**Hand-over after the visit: 200 mm wafer paddle**

The customer is a chip plant that runs its own vacuum process tools and repairs them with its own crew. They need a wafer handling paddle, the end effector that a transfer robot slides under a wafer to lift and move it. They will take 150 a year, for new tools and as spares.

- **Wafer:** SEMI M1, Ø200 × 0.725 mm, up to 64 g. Touch only its back, at a few small spots.
- **Motion:** the robot stays under 2.3 m/s², emergency stops included. The wafer must not slip.
- **Cassette:** 6.35 mm pitch, 5.6 mm clear between wafers. Leave at least 1.5 mm of that free.
- **Surroundings:** vacuum, and hot wafers that can warm the paddle by 100 K. No gas or power line reaches it. No oil, adhesive or threadlocker, and no closed pockets. Static on the paddle must drain to the robot.
- **Robot carrier:** a vertical face 70.8 mm left of the wafer's centre line, facing left. Its lower edge is 31.5 mm above the wafer's underside. Four M5 bolts, which stay with the robot, sit 6.5 mm above that edge at 21.5 mm pitch. The foremost is 291.5 mm behind the wafer's centre.
- **Room:** 15 mm below the wafer's underside, and 90 mm left of the centre line, bolt heads included. Mass up to 0.65 kg.
- **Handling:** people lean on the tip. It must take 100 N there without a lasting bend.
- **Repair:** the area under the wafer gets scratched and bent. The crew wants to put that right with the paddle still on the robot and one hand free. Afterwards it must sit within ±0.1 mm sideways at the wafer's centre, so that nobody has to teach the stations again.

We make it in our own machine shop for vacuum parts. We have no moulds or dies, and one fitter does the clean assembly.

## Design

Sizes run from the paddle's rear point: x forward to the tip, y left toward the carrier, z up from the underside. The wafer's centre is at x = 265.

**What the brief asks in numbers**

- The wafer weighs 0.064 × 9.81 = 0.63 N. The 100 N hand is over 150 times that, so the hand sets the strength.
- The cassette sets the height: 5.6 − 1.5 leaves 4.1 mm for everything that goes between two wafers.
- The carrier sits high, to the left and far behind, so the load path has to turn twice.

**1. Hold the wafer by weight and friction**

Suction does nothing in vacuum, and an edge gripper needs a drive that no line can feed. Ceramic on silicon has a friction coefficient near 0.3, so a wafer slips at 0.3 × 9.81 = 2.9 m/s², above the robot's 2.3.

**2. Split it into a blade and a bracket**

A one-piece paddle has no joint to align, but a bent tip would scrap all of it and force a new set-up on the carrier. I make a flat blade that unscrews and a bracket that stays on the robot. Both are aluminium 6061-T6, so they expand alike. A ceramic blade would be stiffer, but it is brittle: a hard knock cracks it where aluminium only dents.

**3. Make the blade 3 mm thick**

- With the hand at x = 302 and the blade taken as clamped at its front screws, x = 144, the moment is 100 × 158 = 15.8 N·m.
- The net width there is 84 − 2 × 4.5 = 75 mm. The stress is 15,800 / (75 × 3² / 6) = 140 MPa, about half the 276 MPa yield.
- At 2 mm the same sum gives 316 MPa, and the blade stays bent.
- At 4 mm, with rests 0.45 mm proud, only 1.15 mm of the gap is free. At 3 mm, 2.15 mm is.

The blade is 312 × 84 mm, with a 60° tip and a 54° tail, both rounded to R5.

**4. Three ceramic balls as rests**

The rests are stock Ø2 silicon nitride balls at x = 239, y = ±33.5 and at x = 307 on the centre line. All three lie about 42 mm from the wafer's centre, which falls 18.6 mm inside the nearest side of their triangle.

Each ball is pressed into a flat-bottomed Ø1.96 seat, 1.55 mm deep, so it stands 0.45 mm proud and its equator lies 0.55 mm below the face. No adhesive is needed. With 100 K of warming the fit loses about 20 × 10⁻⁶ × 100 × 2 = 0.004 mm, against at least 0.02 mm of interference. A Ø1 vent breaks into the floor off centre, where the ball can't close it.

**5. A seat that stops short of the wafer below**

The seat under the blade is 8 mm thick, too thick for the cassette gap, so it must end before the next wafer's rim at x = 165. But the blade's centre of mass is at x = 158, and the blade must not tip off when its screws are out.

- A straight front edge at x = 163 would hold the blade but pass 2 mm from the rim.
- I let two horns reach x = 163 near the sides, where the rim curves away, and set the middle back to x = 152. The nearest gap is then almost 8 mm, and the blade lies still by itself.

A window through the seat takes out about 130 g and lets air out from under the blade. It leaves rails 7.7 mm wide.

**6. Pins locate, screws clamp**

Two Ø3 dowels stand 1.7 mm proud at x = 140 and x = 16.5. They enter a round hole and a slot in the blade's underside. With 0.04 mm of play at each, the sideways error at the wafer's centre would be 0.02 + 0.04 × 125 / 123.5 = ±0.06 mm. A new blade can lie at the opposite limit from the old one, 0.12 mm away. So hole and slot are finished 3.012 to 3.022 mm wide, which leaves 0.02 mm of play at most: 0.01 + 0.02 × 125 / 123.5 = ±0.03 mm. That takes finer boring, and the blade drops on less easily.

Three M4 button-head screws clamp the blade at 1.5 N·m. The hand tries to pry it over the horns: 100 × 139 / 19 = 732 N on the front pair, or 366 N each. Dry, each screw clamps with about 1.5 / (0.3 × 0.004) = 1,250 N. Even if the insert's locking turn takes half of the torque, 625 N is left.

Blades are changed often and no lubricant is allowed, so the threads are screw-locking wire inserts in Nitronic 60, which doesn't gall on a dry 304 screw. The heads stand higher than the wafer's underside, but 21 mm outside its rim.

**7. A gooseneck up to the carrier**

The web beside the blade is 11 mm thick, flush with the blade's top. A neck leans back at 56° to a bar 17 mm deep that carries the four bolt holes. A full plate down to the underside would be simpler, but adds about 68 g behind the neck. A separate flange would add a joint to square up.

The bar's inner face has a rebate 0.8 mm deep and 13 mm high. Its ledge bears up against the carrier's lower edge and levels the paddle.

The hand's moment about the bolts is 100 × 361 = 36 N·m. If the bar took all of it in bending, it would see 36,000 × 9.5 / 3,700 = 92 MPa across a bolt hole, where about 3,700 mm⁴ of section is left. The seat's rails are weaker. Where the web has run out, at x = 118, the two together see 18,400 / (2 × 7.7 × 8² / 6) = 112 MPa, leaving out the blade's help. One rail alone would see 224 MPa, still below yield.

**8. Leave gas a way out and charge a path**

The insert and bolt holes go right through. Each dowel stops 0.5 mm above the shoulder of a Ø2.6 through hole; if it sat on the shoulder, it would shut gas in round its foot. The blade's slot and a groove from its dowel hole open into the window. Gas would still be shut in round the shanks of the screws and bolts, so a groove 0.25 mm deep leads from each of their holes into the open: from the front screws into the window, from the rear screw out at the seat's rear edge, and from the bolts up the mounting face to the top of the bar. The blade is anodised except on its contact faces and fits. The bracket stays bare, so charge reaches the carrier.

**Making**

- **Blade:** an oversize laser-cut blank, skimmed evenly on both faces so that it stays flat, then drilled and profiled on a vacuum plate. The outline is flat, with no pockets from above beyond the drilled seats.
- **Bracket:** sawn from stress-relieved extruded angle and milled in four set-ups. At 150 a year this needs no mould or die, and wrought stock has no pores to hold gas. The angle's spare thickness is the carrier for roughing. After it is off and the piece has settled, seat, mounting face and dowel holes are finished in one clamping, which keeps them square. A Ø2 cutter adds the gas grooves in the same clamping. The step beside the blade is an R3 cove, as a bull-nose cutter leaves it.
- **Bought:** balls, dowels, inserts and vented screws. There are no cables or hoses.

**Assembly and service**

1. Clean all pieces. Press the dowels in with a recessed punch that stops on the seat, so that they stand 1.7 mm proud, and wind in the inserts.
2. Press the balls into the blade with a hollow punch that stops on its face. Measure their heights.
3. Lay the blade over the dowels, start the screws, tighten the front pair, then the rear one.
4. At the tool, hold the ledge up against the carrier, bolt the bar, check the level and teach the stations.
5. To change a blade, take out three screws and lift it off. The bracket stays in place.

**Check against the brief**

| Target | Verdict |
|---|---|
| Few small contacts, back only | Met: three balls |
| No slip at 2.3 m/s² | To be tested: 2.9 at a friction of 0.3, but only 1.96 at 0.2, and then the rests must change to a material with a friction above 2.3 / 9.81 = 0.23 |
| 1.5 mm free in the cassette | Met: 2.15 mm, less about 0.1 mm of sag, still to be measured |
| 100 K warmer | Met for the ball fits; if the whole paddle warms, the wafer's centre moves forward by 23 × 10⁻⁶ × 100 × 324 = 0.7 mm and to the right by 0.16 mm, and as one taught position can't suit both cold and hot, the customer must still say whether the stations have room for that |
| No oil, adhesive or threadlocker | Met: press fits hold the balls and dowels, locking inserts the screws |
| No closed pockets | Met: grooves open the rings round the screws and bolts, and the dowels stop 0.5 mm clear of their shoulders |
| Static drains to the robot | Met for the paddle; the ceramic rests insulate the wafer itself, and whether its charge must drain too is still to be asked of the customer |
| Carrier fit | Met: mounting face at y = 70.8, ledge 43 − 11.45 = 31.55 mm above the wafer's underside against 31.5, and four Ø5.5 holes 6.5 mm above the ledge at 21.5 mm pitch, the foremost 265 + 26.5 = 291.5 mm behind the wafer's centre |
| 15 mm below the wafer | Met: 11.45 mm |
| 90 mm to the left | Met: 81 mm, about 86 with bolt heads |
| 0.65 kg | Met: the pieces add up to about 490 g |
| 100 N at the tip | To be tested: blade, rails, screws and bar hold, but the bolts' grip, about 0.15 × 4,000 N × 0.086 m = 52 N·m against 36, depends on the robot's bolts being tight, so a torque that gives those 4,000 N each must be worked out before release |
| One-handed blade change | Met: the blade lies still unscrewed, with 5 mm to spare |
| ±0.1 mm after the change | To be tested: play takes 0.03 mm to either side, so from one limit to the other the centre moves 2 × 0.03 = 0.06 mm, which leaves 0.04 mm for errors in a new blade's hole positions, still to be measured |

**Next steps**

Before release, swap trial blades on one bracket and measure the shift at the wafer's centre.

The bar has no dowel. Changing the whole paddle therefore means levelling and teaching again. I accept that, because the blade is what wears.

design.py (build123d, millimetres) builds the pieces and their assembly, and ends with product, the parts list, where each made piece names the folder of its shop programs. Its other words: bodies: what moves as one, the first standing still; joins: how the copies of a body hold; order: each copy with the way it comes from, and how far; stands: false if it is held, hung or bolted down; mounted: what a wall, door or bench holds; part_of: the larger machine; carries: the load of its use; yearly: how many are made in a year; spec: the ratings, loads, sizes and flows of such a product; tools: tool points with their payload.

FILE: design.py
"""Passive paddle for 200 mm wafers: a thin blade screwed on an offset gooseneck bracket.

x runs from the blade's rear point to its tip, y from its centre line toward the flange, z up from the bracket's underside.
"""
from math import radians, sin, tan

from build123d import *


# Blade
blade_length = 312
blade_width = 84
blade_t = 3  # with the rests it enters the 5.6 gap of a 200 mm cassette (6.35 pitch)
point_r = 5
shoulder_r = 8
tail_angle = 27  # each flank against the centre line
tip_angle = 30
edge_break = 0.2
screw_clear_d = 4.5
tail_screw_x = 9
front_screw_x, front_screw_y = 144, 31.5
open_hole_d = 5
open_hole_x, open_hole_y = 81, 36
side_rest_x, side_rest_y = 239, 33.5
hole_lead = 0.3  # countersink of the holes that take a screw, insert, dowel or rest

# Bracket: web and seat
web_t = 11
seat_t = 8
seat_length = 163  # two horns reach past the blade's centre of mass at 158, so that it lies still unscrewed
seat_notch_x = 152  # between the horns the seat stands back from the rim of the wafer below
horn_r = 4
heel_r = 1
cove_r = web_t - seat_t
cove_gap = 3.5  # from the blade's edge to the rim of the cove
web_corner_x = 38.5
web_angle = 27
web_r = 12  # inside corners of the web
window_rail = 7.7  # the frame left round the seat's window
window_end_x = 134
window_r = 9

# Bracket: neck and bolting bar
flange_y = 70  # inner face
flange_t = 11
flange_top = 56
root_r = 5
neck_angle = 56
neck_top_x = -7
neck_heel_x = -26
neck_r = 10
bar_end_x = -98
bar_depth = 17
rebate_depth, rebate_height = 0.8, 13  # mounting face; its ledge levels the paddle on the robot's carrier
bolt_d = 5.5  # clearance for the carrier's M5 bolts, ISO 273 medium
bolt_count, bolt_pitch, bolt_end = 4, 21.5, 7
gas_groove_w, gas_groove_depth, gas_groove_length = 2, 0.25, 15  # from screw and bolt holes into the open, clear above the inserts

# Wafer rest: a silicon nitride ball to ISO 3290-2, for a SEMI M1 wafer of 200 x 0.725
wafer_centre_x, wafer_kg = 265, 0.064
rest_d = 2
rest_proud = 0.45  # within 0.02: pressed down to the floor of its seat by a hollow punch that stops on the blade
rest_seat_d = 1.96  # 0.02 to 0.06 tight: the hard ball burnishes its own seat
rest_vent_d, rest_vent_depth, rest_vent_offset = 1, 1.7, 0.85  # off centre, so that the ball can't shut it

# Dowel pins, ISO 2338 3 m6 x 6: the front one locates the blade, the tail one clocks it in a slot
dowel_d, dowel_length, dowel_lead = 3, 6, 0.3
tail_dowel_x, front_dowel_x = 16.5, 140
dowel_proud = 1.7
dowel_press_d = 2.98  # in the seat, reamed H7: 0.01 to 0.03 tight
dowel_pilot_d = 2.6  # goes through as a vent
dowel_foot_gap = 0.5  # from the pin's foot down to the shoulder, so that no gas is shut in between
dowel_slip_d, dowel_slip_depth = 3.012, 2.2  # hole and slot in the blade's underside, at most 0.01 wider: 0.004 to 0.02 of play
dowel_vent_w = 1.5
dowel_overrun = 1  # of the slot behind its pin, and of slot and vent groove into the seat's window

# Vented button-head screw, ISO 7380 M4 x 10
screw_d, screw_pitch = 4, 0.7
screw_length = 10
head_d, head_h, head_rim, head_flat_d = 7.6, 2.2, 0.35, 3.2
socket_af, socket_depth = 2.5, 1.3
vent_d = 1
screw_lead = 0.45

# Screw-locking wire thread insert, DIN 8140 form B, M4 x 1.5 d, in an EG M4 thread
insert_d, insert_length = 4.91, 6
insert_sink = 0.35

# Worked out from the sizes above
half_width = blade_width / 2
tail_slope, tip_slope = tan(radians(tail_angle)), tan(radians(tip_angle))
neck_slope = tan(radians(neck_angle))
tail_apex_x = point_r - point_r / sin(radians(tail_angle))
tip_apex_x = blade_length - point_r + point_r / sin(radians(tip_angle))
tip_shoulder_x = tip_apex_x - half_width / tip_slope
flange_outer_y = flange_y + flange_t
ledge_z = flange_top - rebate_height
bar_under_z = flange_top - bar_depth
web_toe_x = web_corner_x + (flange_outer_y - half_width) / tan(radians(web_angle))
neck_toe_x = neck_top_x + (flange_top - web_t) / neck_slope
neck_throat_x = neck_heel_x - bar_under_z / neck_slope
blade_top = seat_t + blade_t
rest_seat_depth = rest_d - rest_proud
dowel_press_depth = dowel_length - dowel_proud + dowel_foot_gap
window_y = half_width - window_rail
notch_y = window_y - (seat_length - seat_notch_x)

screw_places = [(tail_screw_x, 0), (front_screw_x, front_screw_y), (front_screw_x, -front_screw_y)]
open_hole_places = [(open_hole_x, open_hole_y), (open_hole_x, -open_hole_y)]
rest_places = [(side_rest_x, side_rest_y), (side_rest_x, -side_rest_y), (blade_length - point_r, 0)]
rest_vent_places = [(x - rest_vent_offset, y) for x, y in rest_places]
dowel_places = [(front_dowel_x, 0), (tail_dowel_x, 0)]
bolt_places = [(bar_end_x + bolt_end + k * bolt_pitch, ledge_z + rebate_height / 2) for k in range(bolt_count)]


def flank_x(y, gap=0):
    """x of the blade's rear flank at y, or of a line that runs gap outside it."""
    return tail_apex_x - gap / sin(radians(tail_angle)) + abs(y) / tail_slope


# The tail dowel's slot and the front dowel's vent groove both end over the window, so that neither traps gas
window_start_x = flank_x(0, -window_rail - window_r) - window_r
slot_ends = [(tail_dowel_x - dowel_overrun, 0), (window_start_x + dowel_overrun, 0)]
groove_ends = [(window_end_x - dowel_overrun, 0), (front_dowel_x, 0)]

# Outlines, anticlockwise: two coordinates and the corner's radius
blade_corners = [
    (tail_apex_x, 0, point_r),
    (flank_x(half_width), -half_width, shoulder_r),
    (tip_shoulder_x, -half_width, shoulder_r),
    (tip_apex_x, 0, point_r),
    (tip_shoulder_x, half_width, shoulder_r),
    (flank_x(half_width), half_width, shoulder_r),
]
notch_corners = [
    (seat_length, -window_y, horn_r),
    (seat_notch_x, -notch_y, web_r),
    (seat_notch_x, notch_y, web_r),
    (seat_length, window_y, horn_r),
]
plan_corners = [
    (bar_end_x, flange_outer_y, 0),
    (bar_end_x, flange_y, 0),
    (0, flange_y, web_r),
    (0, tail_apex_x * tail_slope, heel_r),
    (flank_x(half_width), -half_width, shoulder_r),
    (seat_length, -half_width, horn_r),
    *notch_corners,
    (seat_length, half_width, horn_r),
    (web_toe_x, half_width, web_r),
    (web_corner_x, flange_outer_y, 0),
]
side_corners = [
    (seat_length, web_t, 0),
    (neck_toe_x, web_t, neck_r),
    (neck_top_x, flange_top, 0),
    (bar_end_x, flange_top, 0),
    (bar_end_x, bar_under_z, 0),
    (neck_throat_x, bar_under_z, neck_r),
    (neck_heel_x, 0, 0),
    (seat_length, 0, 0),
]
section_corners = [
    (-half_width, 0, 0),
    (flange_outer_y, 0, 0),
    (flange_outer_y, flange_top, 0),
    (flange_y, flange_top, 0),
    (flange_y, web_t, root_r),
    (-half_width, web_t, 0),
]
rim_y = half_width + cove_gap
cove_corners = [
    (blade_length, rim_y, 0),
    (flank_x(rim_y, cove_gap), rim_y, shoulder_r + cove_gap),
    (flank_x(0, cove_gap), 0, 0),
    (flank_x(0, cove_gap), -blade_width, 0),
    (blade_length, -blade_width, 0),
]
window_corners = [
    (flank_x(0, -window_rail), 0, window_r),
    (flank_x(window_y, -window_rail), -window_y, window_r),
    (window_end_x, -window_y, window_r),
    (window_end_x, window_y, window_r),
    (flank_x(window_y, -window_rail), window_y, window_r),
]


def outline(corners, plane=Plane.XY):
    """A closed outline on a plane, each corner rounded by its own radius."""
    with BuildSketch(plane) as shape:
        Polygon(*[(u, v) for u, v, _ in corners], align=None)
        for u, v, radius in corners:
            if radius:
                fillet(shape.vertices().sort_by_distance((u, v, 0))[0], radius)
    return shape.sketch


def make_blade():
    with BuildPart() as blade:
        extrude(outline(blade_corners), amount=blade_t)
        chamfer(blade.edges().filter_by(Plane.XY), edge_break)
        with Locations(Plane.XY.offset(blade_t)):
            with Locations(*screw_places):
                CounterSinkHole(screw_clear_d / 2, screw_clear_d / 2 + hole_lead, counter_sink_angle=90)
            with Locations(*open_hole_places):
                CounterSinkHole(open_hole_d / 2, open_hole_d / 2 + edge_break, counter_sink_angle=90)
            # Flat-bottomed seats for the rests, each vented through its floor
            with Locations(*rest_places):
                CounterSinkHole(rest_seat_d / 2, rest_seat_d / 2 + hole_lead, depth=rest_seat_depth, counter_sink_angle=90)
        with BuildSketch():
            with Locations(*rest_vent_places):
                Circle(rest_vent_d / 2)
        extrude(amount=rest_vent_depth, mode=Mode.SUBTRACT)
        # Blind hole and slot for the dowels, with their lead-ins, and the hole's vent groove
        with BuildSketch():
            with Locations(dowel_places[0]):
                Circle(dowel_slip_d / 2)
            SlotArc(Edge.make_line(*slot_ends), dowel_slip_d)
        extrude(amount=dowel_slip_depth, mode=Mode.SUBTRACT)
        chamfer(blade.edges(Select.LAST).group_by(Axis.Z)[0], hole_lead)
        with BuildSketch():
            SlotArc(Edge.make_line(*groove_ends), dowel_vent_w)
        extrude(amount=dowel_slip_depth, mode=Mode.SUBTRACT)
    return blade.part


def make_bracket():
    with BuildPart() as bracket:
        # The L of web and flange, trimmed to the gooseneck from the side and to the web's outline from above
        extrude(outline(section_corners, Plane.YZ.offset(bar_end_x)), amount=seat_length - bar_end_x)
        extrude(outline(side_corners, Plane.XZ), amount=flange_outer_y, both=True, mode=Mode.INTERSECT)
        extrude(outline(plan_corners), amount=flange_top, mode=Mode.INTERSECT)
        # Blade seat, which ends in a cove along the blade's rear flank and side
        with BuildPart(mode=Mode.SUBTRACT) as recess:
            extrude(outline(cove_corners, Plane.XY.offset(seat_t)), amount=2 * cove_r)
            fillet(recess.edges().group_by(Axis.Z)[0], cove_r)
        # The window lightens the seat and lets the air out from under the blade
        extrude(outline(window_corners), amount=seat_t, mode=Mode.SUBTRACT)
        # Threads for the inserts go right through, so that they trap no gas
        with Locations(Plane.XY.offset(seat_t)):
            with Locations(*screw_places):
                CounterSinkHole(insert_d / 2, insert_d / 2 + hole_lead, counter_sink_angle=90)
            # Reamed holes for the dowels
            with Locations(*dowel_places):
                CounterSinkHole(dowel_press_d / 2, dowel_press_d / 2 + hole_lead, depth=dowel_press_depth, counter_sink_angle=90)
                Hole(dowel_pilot_d / 2)
        # Mounting face and bolt holes
        with BuildSketch(Plane.XY.offset(ledge_z)):
            with Locations((bar_end_x, flange_y)):
                Rectangle(neck_toe_x - bar_end_x, rebate_depth, align=Align.MIN)
        extrude(amount=rebate_height, mode=Mode.SUBTRACT)
        with Locations(*[Location((x, flange_outer_y, z), (-90, 0, 0)) for x, z in bolt_places]):
            CounterSinkHole(bolt_d / 2, bolt_d / 2 + hole_lead, depth=flange_t, counter_sink_angle=90)
        # Broken edges: round the outer face and the mounting face, and down the inner edge of the neck to its root
        *_, mounting_face, outer_face = bracket.faces().filter_by(Axis.Y).sort_by(Axis.Y)
        above_ledge = mounting_face.outer_wire().edges().sort_by(Axis.Z)[1:]
        chamfer([*outer_face.outer_wire().edges(), *above_ledge], edge_break)
        rise = root_r + edge_break
        with BuildSketch(Plane((neck_toe_x - rise / neck_slope, flange_y, web_t + rise), x_dir=(0, 1, 0), z_dir=(-1, 0, neck_slope))):
            RegularPolygon(edge_break, 4)
        extrude(amount=flange_top, mode=Mode.SUBTRACT)
        # Gas grooves: from the screws back into the window or out at the rear, from the bolts up to the top of the bar
        with BuildSketch(Plane.XY.offset(seat_t)):
            with Locations(*screw_places):
                Rectangle(gas_groove_length, gas_groove_w, align=(Align.MAX, Align.CENTER))
        extrude(amount=-gas_groove_depth, mode=Mode.SUBTRACT)
        with BuildSketch(Plane.XY.offset(flange_top)):
            with Locations(*[(x, flange_y + rebate_depth + gas_groove_depth - gas_groove_w / 2) for x, _ in bolt_places]):
                Circle(gas_groove_w / 2)
        extrude(amount=-rebate_height / 2, mode=Mode.SUBTRACT)
    return bracket.part


def make_rest():
    with BuildPart() as rest:
        Sphere(rest_d / 2)
    return rest.part


def make_dowel():
    with BuildPart() as dowel:
        with BuildSketch():
            Circle(dowel_d / 2)
        extrude(amount=dowel_length)
        chamfer(dowel.edges().filter_by(GeomType.CIRCLE), dowel_lead)
    return dowel.part


def make_screw():
    with BuildPart() as screw:
        with BuildSketch(Plane.XZ):
            with BuildLine():
                Polyline(
                    (head_flat_d / 2, head_h),
                    (vent_d / 2, head_h),
                    (vent_d / 2, -screw_length),
                    (screw_d / 2 - screw_lead, -screw_length),
                    (screw_d / 2, screw_lead - screw_length),
                    (screw_d / 2, 0),
                    (head_d / 2, 0),
                    (head_d / 2, head_rim),
                )
                RadiusArc((head_flat_d / 2, head_h), (head_d / 2, head_rim), head_d / 2)
            make_face()
        revolve(axis=Axis.Z)
        with BuildSketch(Plane.XY.offset(head_h)):
            RegularPolygon(socket_af / 2, 6, major_radius=False)
        extrude(amount=-socket_depth, mode=Mode.SUBTRACT)
    return screw.part


def make_insert():
    with BuildPart() as insert:
        with BuildSketch():
            Circle(insert_d / 2)
            Circle(screw_d / 2, mode=Mode.SUBTRACT)
        extrude(amount=-insert_length)
    return insert.part


if __name__ == "__main__":
    bracket, blade = make_bracket(), make_blade()
    rest, dowel, screw, insert = make_rest(), make_dowel(), make_screw(), make_insert()
    assembly = Compound(children=[
        Location((0, 0, 0)) * bracket,  # Bracket-1
        Location((0, 0, seat_t)) * blade,  # Blade-1
        *[Location((x, y, blade_top + rest_proud - rest_d / 2)) * rest for x, y in rest_places],  # Wafer rest
        *[Location((x, y, seat_t + dowel_proud - dowel_length)) * dowel for x, y in dowel_places],  # Dowel pin
        *[Location((x, y, seat_t - insert_sink)) * insert for x, y in screw_places],  # Thread insert
        *[Location((x, y, blade_top)) * screw for x, y in screw_places],  # Blade screw
    ])

rests = [f"Wafer rest-{k + 1}" for k in range(len(rest_places))]
dowels = [f"Dowel pin-{k + 1}" for k in range(len(dowel_places))]
inserts = [f"Thread insert-{k + 1}" for k in range(len(screw_places))]
screws = [f"Blade screw-{k + 1}" for k in range(len(screw_places))]

product = {
    "name": "200 mm wafer paddle end effector",
    "yearly": 150,
    "part_of": "vacuum wafer transfer robot",
    "pieces": {
        "Bracket": {"folder": "bracket", "material": "aluminium 6061-T6", "finish": "aluminium",
                    "threads": [{"male": False, "d": insert_d, "pitch": screw_pitch, "from": [x, y, seat_t], "to": [x, y, 0]} for x, y in screw_places]},
        "Blade": {"folder": "blade", "material": "aluminium 6061-T6", "finish": "#aaa9a4 anodised"},
        # Ceramic bears hot wafers and gives off no gas; at its friction of 0.3 a wafer slips at 2.9 m/s2, and the robot stays under 2.3
        "Wafer rest": {"bought": "silicon nitride ball 2 mm, ISO 3290-2 grade 10",
                       "material": "silicon nitride ceramic", "finish": "dark grey ceramic", "grams": 0.013},
        "Dowel pin": {"bought": "ISO2338 3x6", "material": "stainless steel 303", "finish": "stainless steel"},
        "Thread insert": {"bought": "screw-locking wire thread insert DIN 8140 B M4 x 6, Nitronic 60",
                          "material": "stainless steel Nitronic 60 (UNS S21800)", "finish": "stainless steel", "grams": 0.3,
                          "threads": [{"male": True, "d": insert_d, "pitch": screw_pitch, "from": [0, 0, 0], "to": [0, 0, -insert_length]},
                                      {"male": False, "d": screw_d, "pitch": screw_pitch, "from": [0, 0, 0], "to": [0, 0, -insert_length]}]},
        "Blade screw": {"bought": "ISO7380 M4x10 vented, vacuum cleaned", "material": "stainless steel 304", "finish": "stainless steel"},
    },
    # One rigid body: reach, swing and lift come from the robot that it is bolted to
    "bodies": {"paddle": ["Bracket-1", "Blade-1", *rests, *dowels, *inserts, *screws]},
    "joins": [*([name, "Blade-1", "press"] for name in rests), *([name, "Bracket-1", "press"] for name in dowels)],
    "order": [
        {"put": ["Bracket-1"]},
        {"put": dowels, "from": [0, 0, 1], "travel": 15},
        {"put": inserts, "from": [0, 0, 1], "travel": 15},
        {"group": "blade", "steps": [{"put": ["Blade-1"]}, {"put": rests, "from": [0, 0, 1], "travel": 8}]},
        {"put": ["@blade"], "from": [0, 0, 1], "travel": 60},
        {"put": screws, "from": [0, 0, 1], "travel": 20},
    ],
    "stands": False,
    "mounted": ["Bracket-1"],  # held by its bar alone, with four M5 bolts that stay with the robot; the whole bracket is named
    "tools": [{"on": "Blade-1", "at": [wafer_centre_x, 0, blade_top + rest_proud], "payload_kg": wafer_kg}],
    "carries": [{"on": rests, "newtons": round(9.81 * wafer_kg, 2)}],
    "spec": {
        "grams": 550,
        "size": [blade_length - bar_end_x, half_width + flange_outer_y, flange_top],
        "loads": [{"on": "Blade-1", "newtons": 100, "way": [0, 0, -1], "at": [blade_length - 2 * point_r, 0, blade_top]}],  # a hand on the tip
    },
}
